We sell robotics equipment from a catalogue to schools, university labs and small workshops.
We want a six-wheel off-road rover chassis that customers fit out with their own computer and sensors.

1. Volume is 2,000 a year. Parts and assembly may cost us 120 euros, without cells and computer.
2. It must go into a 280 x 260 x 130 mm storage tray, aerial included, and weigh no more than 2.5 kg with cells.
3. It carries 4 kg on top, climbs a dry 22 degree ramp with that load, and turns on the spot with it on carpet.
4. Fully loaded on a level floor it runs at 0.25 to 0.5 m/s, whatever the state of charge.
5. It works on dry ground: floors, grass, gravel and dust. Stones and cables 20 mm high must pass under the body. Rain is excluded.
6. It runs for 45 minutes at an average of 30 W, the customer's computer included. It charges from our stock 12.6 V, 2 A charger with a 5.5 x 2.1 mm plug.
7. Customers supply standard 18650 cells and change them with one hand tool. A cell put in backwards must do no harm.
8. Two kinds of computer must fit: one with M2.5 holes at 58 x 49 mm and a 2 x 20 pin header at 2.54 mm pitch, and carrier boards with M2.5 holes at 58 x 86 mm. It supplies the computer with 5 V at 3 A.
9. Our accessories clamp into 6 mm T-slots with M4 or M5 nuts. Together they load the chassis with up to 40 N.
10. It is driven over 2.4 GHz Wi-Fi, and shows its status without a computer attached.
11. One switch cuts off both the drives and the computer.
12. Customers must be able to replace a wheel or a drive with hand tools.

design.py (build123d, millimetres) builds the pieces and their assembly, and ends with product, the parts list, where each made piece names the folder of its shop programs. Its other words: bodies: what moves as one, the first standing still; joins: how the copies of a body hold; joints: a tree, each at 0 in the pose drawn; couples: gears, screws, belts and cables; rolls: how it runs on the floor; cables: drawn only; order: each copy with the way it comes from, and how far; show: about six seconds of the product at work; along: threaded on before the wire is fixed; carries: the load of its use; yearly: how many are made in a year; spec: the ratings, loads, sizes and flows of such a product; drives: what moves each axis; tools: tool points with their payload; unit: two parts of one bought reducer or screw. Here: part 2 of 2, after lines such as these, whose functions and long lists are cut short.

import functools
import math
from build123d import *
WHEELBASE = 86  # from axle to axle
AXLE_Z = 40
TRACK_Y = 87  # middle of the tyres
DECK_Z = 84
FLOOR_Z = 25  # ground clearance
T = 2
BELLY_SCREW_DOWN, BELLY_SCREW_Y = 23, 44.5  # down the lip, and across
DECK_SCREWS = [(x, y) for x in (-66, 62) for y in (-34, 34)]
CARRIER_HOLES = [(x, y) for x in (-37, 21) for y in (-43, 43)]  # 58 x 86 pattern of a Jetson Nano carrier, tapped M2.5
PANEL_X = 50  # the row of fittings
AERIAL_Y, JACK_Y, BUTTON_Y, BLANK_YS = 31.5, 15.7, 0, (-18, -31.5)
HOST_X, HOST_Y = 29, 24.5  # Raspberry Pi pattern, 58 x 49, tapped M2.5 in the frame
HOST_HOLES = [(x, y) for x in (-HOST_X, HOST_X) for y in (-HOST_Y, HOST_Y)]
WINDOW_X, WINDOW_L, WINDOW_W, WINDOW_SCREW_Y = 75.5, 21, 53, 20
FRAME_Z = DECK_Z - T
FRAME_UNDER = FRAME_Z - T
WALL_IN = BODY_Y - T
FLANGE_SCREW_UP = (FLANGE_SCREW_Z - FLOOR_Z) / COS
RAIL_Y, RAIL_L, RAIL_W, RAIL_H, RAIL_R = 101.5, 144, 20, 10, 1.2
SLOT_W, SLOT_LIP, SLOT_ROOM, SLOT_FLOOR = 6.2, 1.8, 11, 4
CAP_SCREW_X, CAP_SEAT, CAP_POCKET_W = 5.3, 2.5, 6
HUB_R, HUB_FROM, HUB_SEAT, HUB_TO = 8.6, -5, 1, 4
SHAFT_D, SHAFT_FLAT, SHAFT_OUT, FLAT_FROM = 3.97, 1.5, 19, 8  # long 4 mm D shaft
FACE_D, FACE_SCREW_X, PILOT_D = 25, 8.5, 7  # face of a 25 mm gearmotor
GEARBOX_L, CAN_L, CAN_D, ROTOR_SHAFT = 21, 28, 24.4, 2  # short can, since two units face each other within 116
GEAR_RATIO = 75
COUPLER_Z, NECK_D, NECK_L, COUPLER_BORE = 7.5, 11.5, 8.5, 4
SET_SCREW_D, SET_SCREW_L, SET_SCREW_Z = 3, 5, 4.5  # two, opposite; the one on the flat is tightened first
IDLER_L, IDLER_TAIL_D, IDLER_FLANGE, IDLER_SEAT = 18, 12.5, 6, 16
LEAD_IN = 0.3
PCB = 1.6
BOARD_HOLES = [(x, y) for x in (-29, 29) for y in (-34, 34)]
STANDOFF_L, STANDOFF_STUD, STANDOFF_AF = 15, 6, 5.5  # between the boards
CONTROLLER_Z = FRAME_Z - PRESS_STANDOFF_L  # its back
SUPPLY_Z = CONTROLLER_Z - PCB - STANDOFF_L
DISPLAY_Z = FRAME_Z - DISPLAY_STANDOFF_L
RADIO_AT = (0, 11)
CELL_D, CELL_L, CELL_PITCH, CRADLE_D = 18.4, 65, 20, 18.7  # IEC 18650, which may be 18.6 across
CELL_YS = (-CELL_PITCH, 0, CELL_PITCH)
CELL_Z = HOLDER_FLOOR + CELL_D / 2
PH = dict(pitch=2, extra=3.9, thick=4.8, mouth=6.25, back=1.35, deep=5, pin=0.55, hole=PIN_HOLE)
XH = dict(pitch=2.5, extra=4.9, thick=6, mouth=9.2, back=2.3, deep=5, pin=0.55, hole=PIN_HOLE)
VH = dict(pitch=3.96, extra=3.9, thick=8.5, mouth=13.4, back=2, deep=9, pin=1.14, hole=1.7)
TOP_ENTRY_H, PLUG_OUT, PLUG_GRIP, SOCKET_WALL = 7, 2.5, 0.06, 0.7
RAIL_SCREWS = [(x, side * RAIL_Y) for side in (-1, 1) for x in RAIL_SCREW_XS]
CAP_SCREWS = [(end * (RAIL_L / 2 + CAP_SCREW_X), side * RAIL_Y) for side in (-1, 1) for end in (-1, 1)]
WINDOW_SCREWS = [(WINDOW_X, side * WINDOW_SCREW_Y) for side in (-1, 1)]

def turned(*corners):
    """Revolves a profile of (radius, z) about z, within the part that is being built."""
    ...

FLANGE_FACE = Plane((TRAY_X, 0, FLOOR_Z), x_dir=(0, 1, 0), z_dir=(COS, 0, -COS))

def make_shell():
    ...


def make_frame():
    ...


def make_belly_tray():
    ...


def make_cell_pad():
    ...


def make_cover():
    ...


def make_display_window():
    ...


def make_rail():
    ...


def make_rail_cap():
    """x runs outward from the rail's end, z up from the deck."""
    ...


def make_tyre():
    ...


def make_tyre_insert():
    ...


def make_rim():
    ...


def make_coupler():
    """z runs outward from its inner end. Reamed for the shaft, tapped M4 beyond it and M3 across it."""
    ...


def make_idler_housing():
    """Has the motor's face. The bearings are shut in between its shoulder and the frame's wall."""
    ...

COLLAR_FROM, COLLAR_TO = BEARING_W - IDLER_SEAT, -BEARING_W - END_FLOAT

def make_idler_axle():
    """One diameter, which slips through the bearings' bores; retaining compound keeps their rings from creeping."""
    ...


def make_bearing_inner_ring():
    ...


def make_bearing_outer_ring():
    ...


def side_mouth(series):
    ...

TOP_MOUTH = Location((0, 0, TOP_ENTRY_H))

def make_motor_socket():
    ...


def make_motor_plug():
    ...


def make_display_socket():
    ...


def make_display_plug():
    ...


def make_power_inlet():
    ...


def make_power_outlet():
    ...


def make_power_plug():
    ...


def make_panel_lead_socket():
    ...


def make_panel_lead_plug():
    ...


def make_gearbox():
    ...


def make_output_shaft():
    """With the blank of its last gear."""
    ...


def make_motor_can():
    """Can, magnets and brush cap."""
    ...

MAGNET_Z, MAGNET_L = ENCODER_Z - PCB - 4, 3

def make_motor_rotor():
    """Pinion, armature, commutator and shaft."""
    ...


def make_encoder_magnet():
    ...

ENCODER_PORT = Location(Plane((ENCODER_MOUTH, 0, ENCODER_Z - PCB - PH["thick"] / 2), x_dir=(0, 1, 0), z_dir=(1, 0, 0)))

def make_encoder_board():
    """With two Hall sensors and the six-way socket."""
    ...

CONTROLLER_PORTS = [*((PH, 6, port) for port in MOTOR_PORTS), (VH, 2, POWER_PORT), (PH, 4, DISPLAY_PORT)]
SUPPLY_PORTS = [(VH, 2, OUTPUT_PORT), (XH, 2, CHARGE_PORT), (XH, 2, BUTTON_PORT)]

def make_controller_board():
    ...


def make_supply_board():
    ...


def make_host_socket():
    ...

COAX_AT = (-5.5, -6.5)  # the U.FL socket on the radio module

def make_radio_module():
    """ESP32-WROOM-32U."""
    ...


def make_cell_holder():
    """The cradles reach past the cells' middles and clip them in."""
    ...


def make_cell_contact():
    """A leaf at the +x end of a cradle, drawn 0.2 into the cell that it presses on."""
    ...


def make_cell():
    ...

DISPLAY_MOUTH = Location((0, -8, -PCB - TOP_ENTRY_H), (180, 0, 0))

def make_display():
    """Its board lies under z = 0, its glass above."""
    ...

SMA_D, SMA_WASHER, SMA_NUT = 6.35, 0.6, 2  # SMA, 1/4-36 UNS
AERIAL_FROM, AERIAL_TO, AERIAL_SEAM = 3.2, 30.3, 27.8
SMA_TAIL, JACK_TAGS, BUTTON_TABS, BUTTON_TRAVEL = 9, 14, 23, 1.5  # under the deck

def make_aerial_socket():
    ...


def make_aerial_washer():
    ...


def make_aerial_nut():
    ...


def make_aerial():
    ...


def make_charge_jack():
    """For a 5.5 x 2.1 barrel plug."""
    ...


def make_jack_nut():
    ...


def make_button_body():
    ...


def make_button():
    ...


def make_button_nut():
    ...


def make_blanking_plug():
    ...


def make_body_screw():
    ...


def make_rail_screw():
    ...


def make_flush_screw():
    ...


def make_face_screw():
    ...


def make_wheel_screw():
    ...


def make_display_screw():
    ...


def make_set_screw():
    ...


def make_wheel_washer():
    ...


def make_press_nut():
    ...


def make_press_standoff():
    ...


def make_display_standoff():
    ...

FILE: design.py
def make_hexagon_standoff():
    """Its stud points down from z = 0; its other end is tapped as deep."""
    with BuildPart() as standoff:
        with BuildSketch():
            RegularPolygon(STANDOFF_AF / 2, 6, major_radius=False, rotation=30)
        extrude(amount=STANDOFF_L)
        turned((0, 0), (1.2, 0), (1.2, -0.75), (3 / 2, -0.75), (3 / 2, LEAD_IN - STANDOFF_STUD), (3 / 2 - LEAD_IN, -STANDOFF_STUD), (0, -STANDOFF_STUD))
        with Locations((0, 0, STANDOFF_L)):
            Hole(3 / 2, STANDOFF_STUD)
    return standoff.part


# ======== Places
FLIP = Rot(180, 0, 0)
# End (-1 front) and side (-1 left) of each wheel: four driven, then two idle
DRIVEN, IDLE = [(-1, -1), (-1, 1), (1, -1), (1, 1)], [(0, -1), (0, 1)]
WHEELS = DRIVEN + IDLE
WHEEL_NAMES = ["front left", "front right", "rear left", "rear right", "middle left", "middle right"]
RIM_TURNS, TYRE_TURNS = [15, 6, 15, 6, 54, 18], [18, 2.5, 18, 2.5, 0, 18]


def axle(end, side, turn=0, out=0):
    """On a wheel's axis, so far out from the inside of the wall, with z outward."""
    return Pos(end * WHEELBASE, side * (WALL_IN + out), AXLE_Z) * Rot(-90 * side, 0, 0) * Rot(0, 0, turn)


def on_deck(x, y, z=0):
    return Pos(x, y, DECK_Z + z)


def under_board(z, x=0, y=0):
    """On the face of the board whose back lies at z, with z downward."""
    return Pos(x, y, z - PCB) * FLIP


MOTORS = [axle(end, side, 90 + 90 * end) for end, side in DRIVEN]  # their sockets face the middle
SHAFTS = [axle(end, side, turn) for (end, side), turn in zip(WHEELS, RIM_TURNS)]
SET_SCREWS = [shaft * Pos(0, 0, COUPLER_Z + SET_SCREW_Z) * Rot(-90 * way, 0, 0) * Pos(0, 0, seat + SET_SCREW_L)
              for shaft in SHAFTS for way, seat in ((1, SHAFT_FLAT), (-1, SHAFT_D / 2))]
RIMS = [shaft * Pos(0, 0, TRACK_Y - WALL_IN) for shaft in SHAFTS]
TYRES = [axle(end, side, turn, TRACK_Y - WALL_IN) for (end, side), turn in zip(WHEELS, TYRE_TURNS)]
BEARINGS = [axle(end, side, 0, z) for end, side in IDLE for z in (-IDLER_SEAT, COLLAR_TO)]
BELLY_SCREWS = [Rot(0, 0, turn) * FLANGE_FACE.location * Pos(side * BELLY_SCREW_Y, FLANGE_SCREW_UP) for turn in (180, 0) for side in (-1, 1)]
CONTROLLER = Pos(0, 0, CONTROLLER_Z) * FLIP
CONTROLLER_SOCKETS = [under_board(CONTROLLER_Z, x, y) * Rot(0, 0, -facing - 90) for _, _, (x, y, facing) in CONTROLLER_PORTS]
CONTROLLER_PLUGS = [socket * side_mouth(series) for socket, (series, _, _) in zip(CONTROLLER_SOCKETS, CONTROLLER_PORTS)]
MOTOR_PLUGS = [motor * ENCODER_PORT for motor in MOTORS]
RADIO = under_board(CONTROLLER_Z, *RADIO_AT)
SUPPLY_SOCKETS = [under_board(SUPPLY_Z, x, y) * Rot(0, 0, -facing - 90) for _, _, (x, y, facing) in SUPPLY_PORTS]
SUPPLY_PLUGS = [SUPPLY_SOCKETS[0] * side_mouth(VH), *(socket * TOP_MOUTH for socket in SUPPLY_SOCKETS[1:])]
CRADLES = [under_board(SUPPLY_Z, 0, y) for y in CELL_YS]
DISPLAY = Pos(WINDOW_X, 0, DISPLAY_Z)
DISPLAY_PLUG = DISPLAY * DISPLAY_MOUTH

if __name__ == "__main__":
    rail, cap, rim, tyre, insert, coupler = make_rail(), make_rail_cap(), make_rim(), make_tyre(), make_tyre_insert(), make_coupler()
    body_screw, face_screw, press_nut, flush = make_body_screw(), make_face_screw(), make_press_nut(), make_flush_screw()
    assembly = Compound(children=[
        Location() * make_frame(),  # Frame-1
        Location() * make_shell(),  # Shell-1
        Location() * make_belly_tray(),  # Belly tray-1
        Pos(0, 0, FLOOR_Z + T) * make_cell_pad(),  # Cell pad-1
        on_deck(0, 0, -T) * make_cover(),  # Cover-1
        on_deck(WINDOW_X, 0, -T) * make_display_window(),  # Display window-1
        *[on_deck(0, side * RAIL_Y) * rail for side in (-1, 1)],  # Rail
        *[on_deck(end * RAIL_L / 2, side * RAIL_Y) * Rot(0, 0, 90 - 90 * end) * cap for side in (-1, 1) for end in (-1, 1)],  # Rail cap
        *[place * rim for place in RIMS],  # Rim
        *[place * tyre for place in TYRES],  # Tyre
        *[place * insert for place in TYRES],  # Tyre insert
        *[place * Pos(0, 0, COUPLER_Z) * coupler for place in SHAFTS],  # Coupler
        *[place * make_set_screw() for place in SET_SCREWS],  # Set screw
        *[place * Pos(0, 0, HUB_TO) * make_wheel_washer() for place in RIMS],  # Wheel washer
        *[place * Pos(0, 0, HUB_TO + 0.8) * make_wheel_screw() for place in RIMS],  # Wheel screw
        *[place * make_gearbox() for place in MOTORS],  # Gearbox
        *[place * make_output_shaft() for place in SHAFTS[:4]],  # Output shaft
        *[place * make_motor_can() for place in MOTORS],  # Motor can
        *[place * make_motor_rotor() for place in MOTORS],  # Motor rotor
        *[place * Pos(0, 0, MAGNET_Z) * make_encoder_magnet() for place in MOTORS],  # Encoder magnet
        *[place * make_encoder_board() for place in MOTORS],  # Encoder board
        *[axle(end, side) * make_idler_housing() for end, side in IDLE],  # Idler housing
        *[place * make_idler_axle() for place in SHAFTS[4:]],  # Idler axle
        *[place * make_bearing_inner_ring() for place in BEARINGS],  # Bearing inner ring
        *[place * make_bearing_outer_ring() for place in BEARINGS],  # Bearing outer ring
        *[axle(end, side, 0, T) * Pos(way * FACE_SCREW_X, 0) * face_screw for end, side in WHEELS for way in (-1, 1)],  # Face screw
        *[on_deck(x, y) * body_screw for x, y in DECK_SCREWS],  # Deck screw
        *[Pos(x, y, FRAME_UNDER) * FLIP * press_nut for x, y in DECK_SCREWS],  # Frame nut
        *[place * body_screw for place in BELLY_SCREWS],  # Belly screw
        *[place * Pos(0, 0, -2 * T) * FLIP * press_nut for place in BELLY_SCREWS],  # Lip nut
        *[on_deck(x, y, SLOT_FLOOR) * make_rail_screw() for x, y in RAIL_SCREWS],  # Rail screw
        *[on_deck(x, y, -T) * FLIP * press_nut for x, y in RAIL_SCREWS],  # Rail nut
        *[on_deck(x, y, CAP_SEAT) * body_screw for x, y in CAP_SCREWS],  # Cap screw
        *[on_deck(x, y) * flush for x, y in HOST_HOLES],  # Cover screw
        *[on_deck(x, y) * flush for x, y in WINDOW_SCREWS],  # Window screw
        DISPLAY * make_display(),  # Display-1
        *[Pos(x, y, FRAME_Z) * FLIP * make_display_standoff() for x, y in WINDOW_SCREWS],  # Display standoff
        *[under_board(DISPLAY_Z, x, y) * make_display_screw() for x, y in WINDOW_SCREWS],  # Display screw
        on_deck(PANEL_X, AERIAL_Y) * make_aerial_socket(),  # Aerial socket-1
        on_deck(PANEL_X, AERIAL_Y) * make_aerial_washer(),  # Aerial washer-1
        on_deck(PANEL_X, AERIAL_Y, SMA_WASHER) * make_aerial_nut(),  # Aerial nut-1
        on_deck(PANEL_X, AERIAL_Y) * make_aerial(),  # Aerial-1
        on_deck(PANEL_X, JACK_Y) * make_charge_jack(),  # Charge jack-1
        on_deck(PANEL_X, JACK_Y, -T) * FLIP * make_jack_nut(),  # Jack nut-1
        on_deck(PANEL_X, BUTTON_Y) * make_button_body(),  # Power switch-1
        on_deck(PANEL_X, BUTTON_Y) * make_button(),  # Power button-1
        on_deck(PANEL_X, BUTTON_Y, -T) * FLIP * make_button_nut(),  # Switch nut-1
        *[on_deck(PANEL_X, y) * make_blanking_plug() for y in BLANK_YS],  # Blanking plug
        CONTROLLER * make_controller_board(),  # Controller board-1
        Pos(0, HOST_Y, CONTROLLER_Z) * make_host_socket(),  # Host socket-1
        RADIO * make_radio_module(),  # Radio module-1
        *[Pos(x, y, FRAME_Z) * FLIP * make_press_standoff() for x, y in BOARD_HOLES],  # Press standoff
        *[under_board(CONTROLLER_Z, x, y) * make_hexagon_standoff() for x, y in BOARD_HOLES],  # Hexagon standoff
        *[place * make_motor_socket() for place in CONTROLLER_SOCKETS[:4]],  # Motor socket
        CONTROLLER_SOCKETS[4] * make_power_inlet(),  # Power inlet-1
        CONTROLLER_SOCKETS[5] * make_display_socket(),  # Display socket-1
        *[place * make_motor_plug() for place in CONTROLLER_PLUGS[:4] + MOTOR_PLUGS],  # Motor plug
        *[place * make_power_plug() for place in (CONTROLLER_PLUGS[4], SUPPLY_PLUGS[0])],  # Power plug
        *[place * make_display_plug() for place in (CONTROLLER_PLUGS[5], DISPLAY_PLUG)],  # Display plug
        Pos(0, 0, SUPPLY_Z) * FLIP * make_supply_board(),  # Supply board-1
        *[under_board(SUPPLY_Z, x, y) * face_screw for x, y in BOARD_HOLES],  # Supply screw
        under_board(SUPPLY_Z) * make_cell_holder(),  # Cell holder-1
        *[place * Rot(0, 0, turn) * make_cell_contact() for place in CRADLES for turn in (0, 180)],  # Cell contact
        *[place * Pos(0, 0, CELL_Z) * Rot(0, 90 if y else -90, 0) * Pos(0, 0, -CELL_L / 2) * make_cell() for place, y in zip(CRADLES, CELL_YS)],  # Cell
        SUPPLY_SOCKETS[0] * make_power_outlet(),  # Power outlet-1
        *[place * make_panel_lead_socket() for place in SUPPLY_SOCKETS[1:]],  # Panel lead socket
        *[place * make_panel_lead_plug() for place in SUPPLY_PLUGS[1:]],  # Panel lead plug
    ])


# ======== Product
ABOVE, BELOW = [0, 0, 1], [0, 0, -1]
BODY_GREY = "#4b4f55 paint"
GEARMOTOR = "spur gearbox motor 25 mm, 75:1, short can, 55 long with Hall encoder, long D shaft 4 x 19, 12 V 5 W, 98 rpm, 0.45 N m at 0.75 A, stall 2.2 A"
SMA = "SMA bulkhead socket with washer, nut and U.FL lead"
JACK = "DC barrel socket, panel 5.5 x 2.1, M8, 30 V 3 A"
SWITCH = "metal power switch 12 mm, latching, bevelled bezel, 36 V 2 A"
HOLDER = "battery holder 3 x 18650, with solder pins, 11.1 V 8 A"


def copies(name, *numbers):
    return [f"{name}-{n}" for n in numbers]


def four(name):
    return copies(name, 1, 2, 3, 4)


def bought(name, material, finish, grams, *threads, **more):
    return {"bought": name, "material": material, "finish": finish, "grams": grams, **({"threads": list(threads)} if threads else {}), **more}


def thread(male, d, pitch, z0, z1, x=0, y=0):
    return {"male": male, "d": d, "pitch": pitch, "from": [x, y, z0], "to": [x, y, z1]}


def connector(name, grams):
    return bought(name, "PA66, tinned brass", "white plastic", grams)


def way_of(place):
    """The z of a place."""
    return [round(v, 6) for v in place.z_axis.direction]


def put(names, way, travel):
    return {"put": names if isinstance(names, list) else [names], "from": way, "travel": travel}


def lead_end(place, leaving):
    """Where a lead meets its plug."""
    return ["frame", list((place * Pos(0, 0, PLUG_OUT)).position), [v if leaving else -v for v in way_of(place)]]


def cable(d, finish, start, *rest):
    return {"d": d, "finish": finish, "through": [p if p[0] == "frame" else ["frame", list(p[0]), list(p[1])] for p in (start, *rest)]}


def motor_lead(motor, port, end, side):
    """It rises in an S between the supply board and the motors."""
    rise = (0, side * 0.54, 0.84)
    return cable(3, "black rubber", lead_end(motor, True), ((end * 57, side * 10, 48), rise), ((end * 57, side * 16.5, 58), rise),
                 ((end * 47, side * 21.5, 66), (-end, 0, 0)), lead_end(port, False))


def drive_steps(n, side):
    """A gearmotor comes up from below with its shaft in the keyhole, and enters the pilot."""
    unit = [f"{part}-{n}" for part in ("Gearbox", "Output shaft", "Motor can", "Motor rotor", "Encoder magnet", "Encoder board")]
    return [{"put": unit, "path": [[0, -side * (T + 0.5), 0], [0, 0, -40]]},
            put(copies("Face screw", 2 * n - 1, 2 * n), [0, side, 0], 25)]


def idler_steps(n, side):
    out, back = [0, side, 0], [0, -side, 0]
    bearing = lambda k: [f"Bearing inner ring-{k}", f"Bearing outer ring-{k}"]
    spindle = [{"put": [f"Idler axle-{n}"]}, put(bearing(2 * n - 1), back, 10), put(bearing(2 * n), out, 30)]
    hub = [{"put": [f"Idler housing-{n}"]}, {"group": f"spindle {n}", "steps": spindle}, put(f"@spindle {n}", out, 25)]
    return [{"group": f"idler {n}", "steps": hub}, {"put": [f"@idler {n}"], "path": [[0, -side * (SHAFT_OUT + 3), 0], [0, 0, -40]]},
            put(copies("Face screw", 2 * n + 7, 2 * n + 8), out, 25)]


def wheel_steps(n, side):
    out = [0, side, 0]
    tyre = [{"put": [f"Tyre-{n}"]}, put(f"Tyre insert-{n}", out, 45)]
    wheel = [{"put": [f"Rim-{n}"]}, {"group": f"tyre {n}", "steps": tyre}, put(f"@tyre {n}", out, 50)]
    return [put(f"Coupler-{n}", out, 25), *(put(f"Set screw-{k}", way_of(SET_SCREWS[k - 1]), 10) for k in (2 * n - 1, 2 * n)),
            {"group": f"wheel {n}", "steps": wheel}, put(f"@wheel {n}", out, 40), put(f"Wheel washer-{n}", out, 25), put(f"Wheel screw-{n}", out, 30)]


def plug_step(name, place, series):
    return put(name, way_of(place), series["deep"] + 1)


SHELL_STEPS = [
    {"put": ["Shell-1"]}, put(four("Rail nut"), BELOW, 10),
    *[{"put": [f"Lip nut-{n}"], "path": [[3 * v for v in way_of(place * FLIP)], [-place.position.X / 4, 0, 0], [0, 0, -30]]} for n, place in enumerate(BELLY_SCREWS, 1)],
    put(copies("Rail", 1, 2), ABOVE, 20), put(four("Rail screw"), ABOVE, 20), put(four("Rail cap"), ABOVE, 20), put(four("Cap screw"), ABOVE, 20),
    put("Charge jack-1", ABOVE, 20), put("Jack nut-1", BELOW, 20),
    put(["Power switch-1", "Power button-1"], ABOVE, 30), put("Switch nut-1", BELOW, 30),
    put("Aerial socket-1", BELOW, 20), put("Aerial washer-1", ABOVE, 15), put("Aerial nut-1", ABOVE, 15), put(copies("Blanking plug", 1, 2), ABOVE, 10)]
CONTROLLER_STEPS = [
    {"put": ["Controller board-1"]}, put(["Radio module-1", *four("Motor socket"), "Power inlet-1", "Display socket-1"], BELOW, 10), put("Host socket-1", ABOVE, 10)]
SUPPLY_STEPS = [
    {"put": ["Supply board-1"]}, put(["Cell holder-1", *copies("Cell contact", *range(1, 7))], BELOW, 10), put(["Power outlet-1", *copies("Panel lead socket", 1, 2)], BELOW, 25)]
BELLY_STEPS = [{"put": ["Belly tray-1"]}, put("Cell pad-1", ABOVE, 20)]

product = {
    "name": "Six-wheel off-road rover chassis",
    "yearly": 2000,
    "pieces": {
        "Frame": {"folder": "frame", "material": "aluminium 5052-H32", "finish": BODY_GREY,
                  "threads": [thread(False, 2.5, 0.45, FRAME_Z, FRAME_UNDER, x, y) for x, y in HOST_HOLES]},
        "Shell": {"folder": "shell", "material": "aluminium 5052-H32", "finish": BODY_GREY,
                  "threads": [*(thread(False, 3, 0.5, DECK_Z, FRAME_Z, x, y) for x, y in CAP_SCREWS), *(thread(False, 2.5, 0.45, DECK_Z, FRAME_Z, x, y) for x, y in CARRIER_HOLES)]},
        "Belly tray": {"folder": "belly_tray", "material": "aluminium 5052-H32", "finish": BODY_GREY},
        "Cell pad": {"folder": "cell_pad", "material": "foam", "finish": "dark grey foam"},
        "Cover": {"folder": "cover", "material": "ABS", "finish": "#2f3032 plastic"},
        "Display window": {"folder": "display_window", "material": "PC", "finish": "#26272a plastic"},
        "Rail": {"folder": "rail", "material": "aluminium 6063-T6", "finish": "#3a3c40 anodised aluminium"},
        "Rail cap": {"folder": "rail_cap", "material": "zinc", "finish": "#66676a paint"},
        "Rim": {"folder": "rim", "material": "PA6", "finish": "#38393b plastic"},
        "Tyre": {"folder": "tyre", "material": "rubber NR", "finish": "black rubber"},
        "Tyre insert": {"folder": "tyre_insert", "material": "foam", "finish": "dark grey foam"},
        "Coupler": {"folder": "coupler", "material": "brass C360", "finish": "#2b2b2c blackened steel"},
        "Idler housing": {"folder": "idler_housing", "material": "aluminium 6061-T6", "finish": "aluminium"},
        "Idler axle": {"folder": "idler_axle", "material": "alloy steel 42CrMo4", "finish": "blackened steel"},  # 140 MPa with all the load on the middle pair
        "Controller board": {"folder": "controller_board", "material": "FR4", "finish": "#1b3f8f plastic"},
        "Supply board": {"folder": "supply_board", "material": "FR4", "finish": "#1b3f8f plastic"},
        "Gearbox": bought(GEARMOTOR, "steel", "steel", 34, *(thread(False, 3, 0.5, 0, -5, way * FACE_SCREW_X) for way in (-1, 1))),
        "Output shaft": bought(GEARMOTOR, "steel", "steel", 6),
        "Motor can": bought(GEARMOTOR, "steel", "zinc steel", 31),
        "Motor rotor": bought(GEARMOTOR, "steel, copper", "copper", 18),
        "Encoder magnet": bought(GEARMOTOR, "ferrite", "black plastic", 1.5),
        "Encoder board": bought(GEARMOTOR, "FR4", "green plastic", 2.5),
        "Bearing inner ring": {"bought": "BEARING 684"},
        "Bearing outer ring": {"bought": "BEARING 684"},
        "Cell": {"bought": "CELL 18650", "finish": "#2a7f62 plastic", "grams": 46},
        "Cell holder": bought(HOLDER, "PA66", "black plastic", 22),
        "Cell contact": bought(HOLDER, "spring steel, nickel plated", "nickel", 0.4, flexible=True),
        "Radio module": bought("ESP32-WROOM-32U Wi-Fi module, 3.3 V", "FR4, nickel silver", "nickel", 2.3),
        "Host socket": bought("pin header, female 2x20, 2.54 mm pitch, 16 mm high", "PBT, glass-filled", "black plastic", 5),
        "Display": bought("OLED display module 0.91 inch, I2C, 3.3 V", "FR4, glass", "black plastic", 4),
        "Motor socket": connector("JST PH socket, 6 ways, side entry, 2 A", 0.5),
        "Motor plug": connector("JST PH plug, 6 ways, 2 A", 0.4),
        "Display socket": connector("JST PH socket, 4 ways, side entry, 2 A", 0.4),
        "Display plug": connector("JST PH plug, 4 ways, 2 A", 0.3),
        **{name: connector("JST VH socket, 2 ways, side entry, 10 A", 1.1) for name in ("Power inlet", "Power outlet")},
        "Power plug": connector("JST VH plug, 2 ways, 10 A", 0.9),

        "Panel lead socket": connector("JST XH socket, 2 ways, top entry, 3 A", 0.4),
        "Panel lead plug": connector("JST XH plug, 2 ways, 3 A", 0.3),
        "Aerial": bought("stub antenna 2.4 GHz, SMA", "TPE, brass", "black plastic", 3.5, thread(False, SMA_D, 0.706, AERIAL_FROM, 9)),
        "Aerial socket": bought(SMA, "brass", "gold", 3.2, thread(True, SMA_D, 0.706, 0, 9)),
        "Aerial washer": bought(SMA, "brass", "gold", 0.2),
        "Aerial nut": bought(SMA, "brass", "gold", 0.4, thread(False, SMA_D, 0.706, 0, SMA_NUT)),
        "Charge jack": bought(JACK, "PBT, brass", "black plastic", 2, thread(True, 8, 0.75, 0, -8)),
        "Jack nut": bought(JACK, "brass", "nickel", 0.6, thread(False, 8, 0.75, 0, 2)),
        "Power switch": bought(SWITCH, "stainless steel 304", "stainless steel", 5, thread(True, 12, 0.75, 0, -12)),
        "Power button": bought(SWITCH, "stainless steel 304", "stainless steel", 0.8),
        "Switch nut": bought(SWITCH, "brass", "nickel", 1.1, thread(False, 12, 0.75, 0, 3)),
        "Blanking plug": bought("hole plug 6 mm, domed head 8.2, panel 2", "PA66", "#85868a plastic", 0.2),
        "Hexagon standoff": bought("male-female hexagon standoff M3 x 15 + 6, 5.5 across flats, brass", "brass", "brass", 3.34,
                                   thread(True, 3, 0.5, -0.75, -STANDOFF_STUD), thread(False, 3, 0.5, STANDOFF_L, STANDOFF_L - STANDOFF_STUD)),
        "Press standoff": {"bought": "STANDOFF M3x12"},
        "Display standoff": {"bought": "STANDOFF M2.5x6"},  # the window's screw goes in from above, the display's from below
        # Face, set, wheel, deck and board screws are set with medium threadlocker. The belly and flush screws, which the owner undoes, have a nylon patch,
        # and those in the window are tightened to 0.05 N m only, which keeps it under 6 MPa.
        **{name: {"bought": "CLINCH M3"} for name in ("Frame nut", "Lip nut", "Rail nut")},
        **{name: {"bought": "ISO4762 M3x6"} for name in ("Deck screw", "Belly screw")},
        "Cap screw": {"bought": "ISO4762 M3x6", "finish": "stainless steel"},  # four turns in the deck; tightened to 0.3 N m, a third of what strips them
        **{name: {"bought": "ISO10642 M2.5x5", "finish": "stainless steel"} for name in ("Cover screw", "Window screw")},
        "Display screw": {"bought": "ISO7380 M2.5x4"},
        "Rail screw": {"bought": "ISO4762 M3x8", "finish": "stainless steel"},
        **{name: {"bought": "ISO7380 M3x6"} for name in ("Face screw", "Supply screw")},
        "Wheel screw": {"bought": "ISO7380 M4x10"},
        "Wheel washer": {"bought": "ISO7089 M4"},
        "Set screw": {"bought": "ISO4026 M3x5", "finish": "stainless steel"},
    },
    "bodies": {
        "frame": ["Frame-1"],
        **{f"{name} wheel": [*(f"{part}-{n}" for part in ("Rim", "Tyre", "Tyre insert", "Coupler", "Wheel washer", "Wheel screw")), *copies("Set screw", 2 * n - 1, 2 * n),
                             *([f"Output shaft-{n}"] if n <= 4 else [f"Idler axle-{n - 4}", *copies("Bearing inner ring", 2 * n - 9, 2 * n - 8)])]
           for n, name in enumerate(WHEEL_NAMES, 1)},
        **{f"{name} rotor": [f"Motor rotor-{n}", f"Encoder magnet-{n}"] for n, name in enumerate(WHEEL_NAMES[:4], 1)},
        "button": ["Power button-1"],
    },
    "joins": [
        *([part, "Frame-1", "press"] for part in four("Frame nut") + four("Press standoff") + copies("Display standoff", 1, 2)),
        *([nut, "Shell-1", "press"] for nut in four("Lip nut") + four("Rail nut")),
        ["Cell pad-1", "Belly tray-1", "glue"],
        *([f"Tyre-{n}", f"Rim-{n}", "glue"] for n in range(1, 7)),
        *([f"Bearing inner ring-{n}", f"Idler axle-{(n + 1) // 2}", "glue"] for n in range(1, 5)),
        *([blank, "Shell-1", "snap"] for blank in copies("Blanking plug", 1, 2)),
        ["Cell holder-1", "Supply board-1", "glue"],  # double-sided tape, so that the pins don't carry the cells
        *([cell, "Cell holder-1", "snap"] for cell in copies("Cell", 1, 2, 3)),
        *([part, "Controller board-1", "solder"] for part in ["Radio module-1", "Host socket-1", *four("Motor socket"), "Power inlet-1", "Display socket-1"]),
        *([part, "Supply board-1", "solder"] for part in [*copies("Cell contact", *range(1, 7)), "Power outlet-1", *copies("Panel lead socket", 1, 2)]),
        # The plugs are held by their housings' friction latches, and pull out by hand
        *([f"Motor plug-{n}", socket, "press"] for n, socket in enumerate(four("Motor socket") + four("Encoder board"), 1)),
        ["Power plug-1", "Power inlet-1", "press"], ["Power plug-2", "Power outlet-1", "press"],
        ["Display plug-1", "Display socket-1", "press"], ["Display plug-2", "Display-1", "press"],
        *([f"Panel lead plug-{n}", f"Panel lead socket-{n}", "press"] for n in (1, 2)),
    ],
    "joints": [
        *({"name": name, "type": "hinge", "on": "frame", "moves": f"{name} wheel", "at": [end * WHEELBASE, side * WALL_IN, AXLE_Z], "axis": [0, -1, 0]}
          for name, (end, side) in zip(WHEEL_NAMES, WHEELS)),
        *({"name": f"{name} rotor", "type": "hinge", "on": "frame", "moves": f"{name} rotor", "at": [end * WHEELBASE, side * (WALL_IN - GEARBOX_L), AXLE_Z], "axis": [0, -1, 0]}
          for name, (end, side) in zip(WHEEL_NAMES, DRIVEN)),
        {"name": "power", "type": "slide", "on": "frame", "moves": "button", "at": [PANEL_X, BUTTON_Y, DECK_Z], "axis": BELOW, "range": [0, BUTTON_TRAVEL]},
    ],
    "couples": [{"follows": f"{name} rotor", "drive": name, "ratio": GEAR_RATIO, "between": [f"Motor rotor-{n}", f"Output shaft-{n}"], "unit": True}
                for n, name in enumerate(WHEEL_NAMES[:4], 1)],
    # 98 rpm on 80 mm tyres is 0.41 m/s. 6 kg on a slope of 22 degrees pull with 24 N; the weight shifts back and the idlers carry a third of it,
    # so the front wheels grip with only 0.13 N m and each rear drive gives up to 0.42. Turning on the spot asks 0.4 at a friction of 1.4.
    # The motor gives 0.015 N m an ampere above its idle 0.1 A, and the gears pass 62%: 0.45 N m at 0.75 A and 65 rpm, and 0.75 within the bridge's limit of 1.25 A.
    "drives": [{"joint": name, "by": [f"Motor can-{n}", f"Motor rotor-{n}"], "rated": 0.45, "peak": 0.75, "speed": 588, "brake": False}
               for n, name in enumerate(WHEEL_NAMES[:4], 1)],
    "rolls": {"along": [-1, 0, 0], "wheels": [[name, f"Tyre-{n}"] for n, name in enumerate(WHEEL_NAMES, 1)]},
    "tools": [{"on": "Shell-1", "at": [0, 0, DECK_Z], "payload_kg": 4}],
    "carries": [{"on": copies("Rail", 1, 2), "newtons": 40}],
    # Supply rails
    #   Pack, 9 to 12.6 V, 3 A running, 7 A with all motors at their limit and a host of 15 W: three cells in series, through the protector, which trips at 7.5 A,
    #     a 7 A fuse and the main transistor (50 A), and by the power lead (1.3 mm2, plugs of 10 A) to the controller.
    #     With a cell reversed the pack has at most 8.4 V. The main transistor turns on only above 8.7 V, and off once the pack has stayed below that for a second.
    #     It then stays off until the button is switched off and on again, so that an empty pack isn't drained in bursts to below what the limiter needs.
    #     It is a pair, back to back, for 40 V, as is the limiter's, so that a negative pack drives nothing. Resistors and clamping diodes guard the protector's inputs.
    #     A TVS diode of 14 V behind the main transistor takes the motors' braking energy while the protector refuses charge.
    #   Charge, 12.6 V 2 A: from the jack by the charge lead, through a 3 A fuse and a limiter of 2.2 A, which stays off above 13.7 V and for a pack under 8.7 V.
    #     It pauses once a second to measure the pack, so that the charger can't hide a reversed cell.
    #     When the protector cuts a flat pack off, the main transistor goes off with it, so that charging starts with the button left on.
    #   5.1 V 3 A: step-down converter of 4 A on the controller, through an ideal diode to the host alone, whose own supply so can't feed the drives.
    #   3.3 V 0.5 A: a second converter, from the pack or the USB port, for the radio module, sensors, encoders, card and display.
    #   Bus servo, pack voltage: from its socket in the bay, behind a resettable fuse of 2 A.
    # Loads and inputs
    #   Motors: a DRV8871 each (3.6 A), which limits the current to 1.25 A. Both motors of a side take one command, which ends when an encoder stands still for a second.
    #   Each motor lead has six cores, two for the motor and four for its encoder, whose two channels go to the radio module's inputs.
    #   Power button: by the button lead to the gate of the main transistor; switched off, it cuts the drives and the host's supply. There are no brakes.
    #   Display: I2C by the display lead. Aerial: by the coaxial lead. No lead goes to the belly tray, which comes right off for a change of cells.
    "cables": [
        *(motor_lead(motor, port, *wheel) for motor, port, wheel in zip(MOTOR_PLUGS, CONTROLLER_PLUGS, DRIVEN)),
        cable(3.6, "red rubber", lead_end(SUPPLY_PLUGS[0], True), ((-34, -53.5, 53.2), (0.9, 0, 0.44)), ((-23.5, -53.5, 58.5), (0.9, 0, 0.44)), lead_end(CONTROLLER_PLUGS[4], False)),
        cable(2.4, "red rubber", ((PANEL_X, JACK_Y, DECK_Z - JACK_TAGS), BELOW), ((52.5, JACK_Y, 55), BELOW), ((52.5, 14, 42), BELOW), ((48.7, 22, 33), (-0.42, 0.9, 0)),
              lead_end(SUPPLY_PLUGS[1], False)),
        cable(2, "blue rubber", ((PANEL_X, BUTTON_Y, DECK_Z - BUTTON_TABS), BELOW), ((52, BUTTON_Y, 51), BELOW), ((52, -10, 35), (0, -1, -0.3)), ((49, -21, 33.5), (-0.4, -1, 0)),
              lead_end(SUPPLY_PLUGS[2], False)),
        cable(2.4, "yellow rubber", lead_end(DISPLAY_PLUG, True), ((WINDOW_X, -17, 56), (0, -1, 0)), ((WINDOW_X, -38, 61), (0, -1, 0.1)), ((62, -52, 64), (-1, 0, 0)),
              ((29, -52, 66), (-1, 0, 0)), lead_end(CONTROLLER_PLUGS[5], False)),
        cable(1.1, "grey rubber", ((PANEL_X, AERIAL_Y, DECK_Z - SMA_TAIL), BELOW), ((41, 29, 60), (-1, -0.4, -0.2)), ((10, 20, 58.5), (-1, -0.2, 0)),
              (list((RADIO * Pos(*COAX_AT, 3.2)).position), ABOVE)),
    ],
    "order": [
        {"put": ["Frame-1"]}, put(four("Frame nut"), BELOW, 10), put(four("Press standoff") + copies("Display standoff", 1, 2), ABOVE, 15),
        put("Display-1", BELOW, 60), put(copies("Display screw", 1, 2), BELOW, 15), plug_step("Display plug-2", DISPLAY_PLUG, PH),
        *(step for n, (_, side) in enumerate(DRIVEN, 1) for step in drive_steps(n, side)),
        *(step for n, (_, side) in enumerate(IDLE, 1) for step in idler_steps(n, side)),
        *(step for n, (_, side) in enumerate(WHEELS, 1) for step in wheel_steps(n, side)),
        {"group": "controller", "steps": CONTROLLER_STEPS}, put("@controller", BELOW, 70), put(four("Hexagon standoff"), BELOW, 20),
        *(plug_step(f"Motor plug-{n}", place, PH) for n, place in enumerate(CONTROLLER_PLUGS[:4] + MOTOR_PLUGS, 1)),
        plug_step("Power plug-1", CONTROLLER_PLUGS[4], VH), plug_step("Display plug-1", CONTROLLER_PLUGS[5], PH),
        put("Display window-1", ABOVE, 10), put(copies("Window screw", 1, 2), ABOVE, 15), put("Cover-1", ABOVE, 10), put(four("Cover screw"), ABOVE, 15),
        {"group": "shell", "steps": SHELL_STEPS}, put("@shell", ABOVE, 70), put(four("Deck screw"), ABOVE, 15),
        {"group": "supply", "steps": SUPPLY_STEPS}, put("@supply", BELOW, 40), put(four("Supply screw"), BELOW, 30),
        plug_step("Power plug-2", SUPPLY_PLUGS[0], VH), *(plug_step(f"Panel lead plug-{n}", SUPPLY_PLUGS[n], XH) for n in (1, 2)), put(copies("Cell", 1, 2, 3), BELOW, 30),
        {"group": "belly", "steps": BELLY_STEPS}, put("@belly", BELOW, 50),
        *(put(f"Belly screw-{n}", way_of(place), 15) for n, place in enumerate(BELLY_SCREWS, 1)),
        put("Aerial-1", ABOVE, 15),
    ],
    "show": [
        {"move": {"power": BUTTON_TRAVEL}, "seconds": 0.3}, {"move": {"power": 0}, "seconds": 0.3},
        {"move": {"roll": 400}, "seconds": 2}, {"move": {"roll": -150}, "seconds": 2.4}, {"move": {"roll": 0}, "seconds": 1},
    ],
    "spec": {"size": [252, 230, None], "grams": 2000, "volts": 12.6, "watts": 30, "run_hours": 0.75},
}
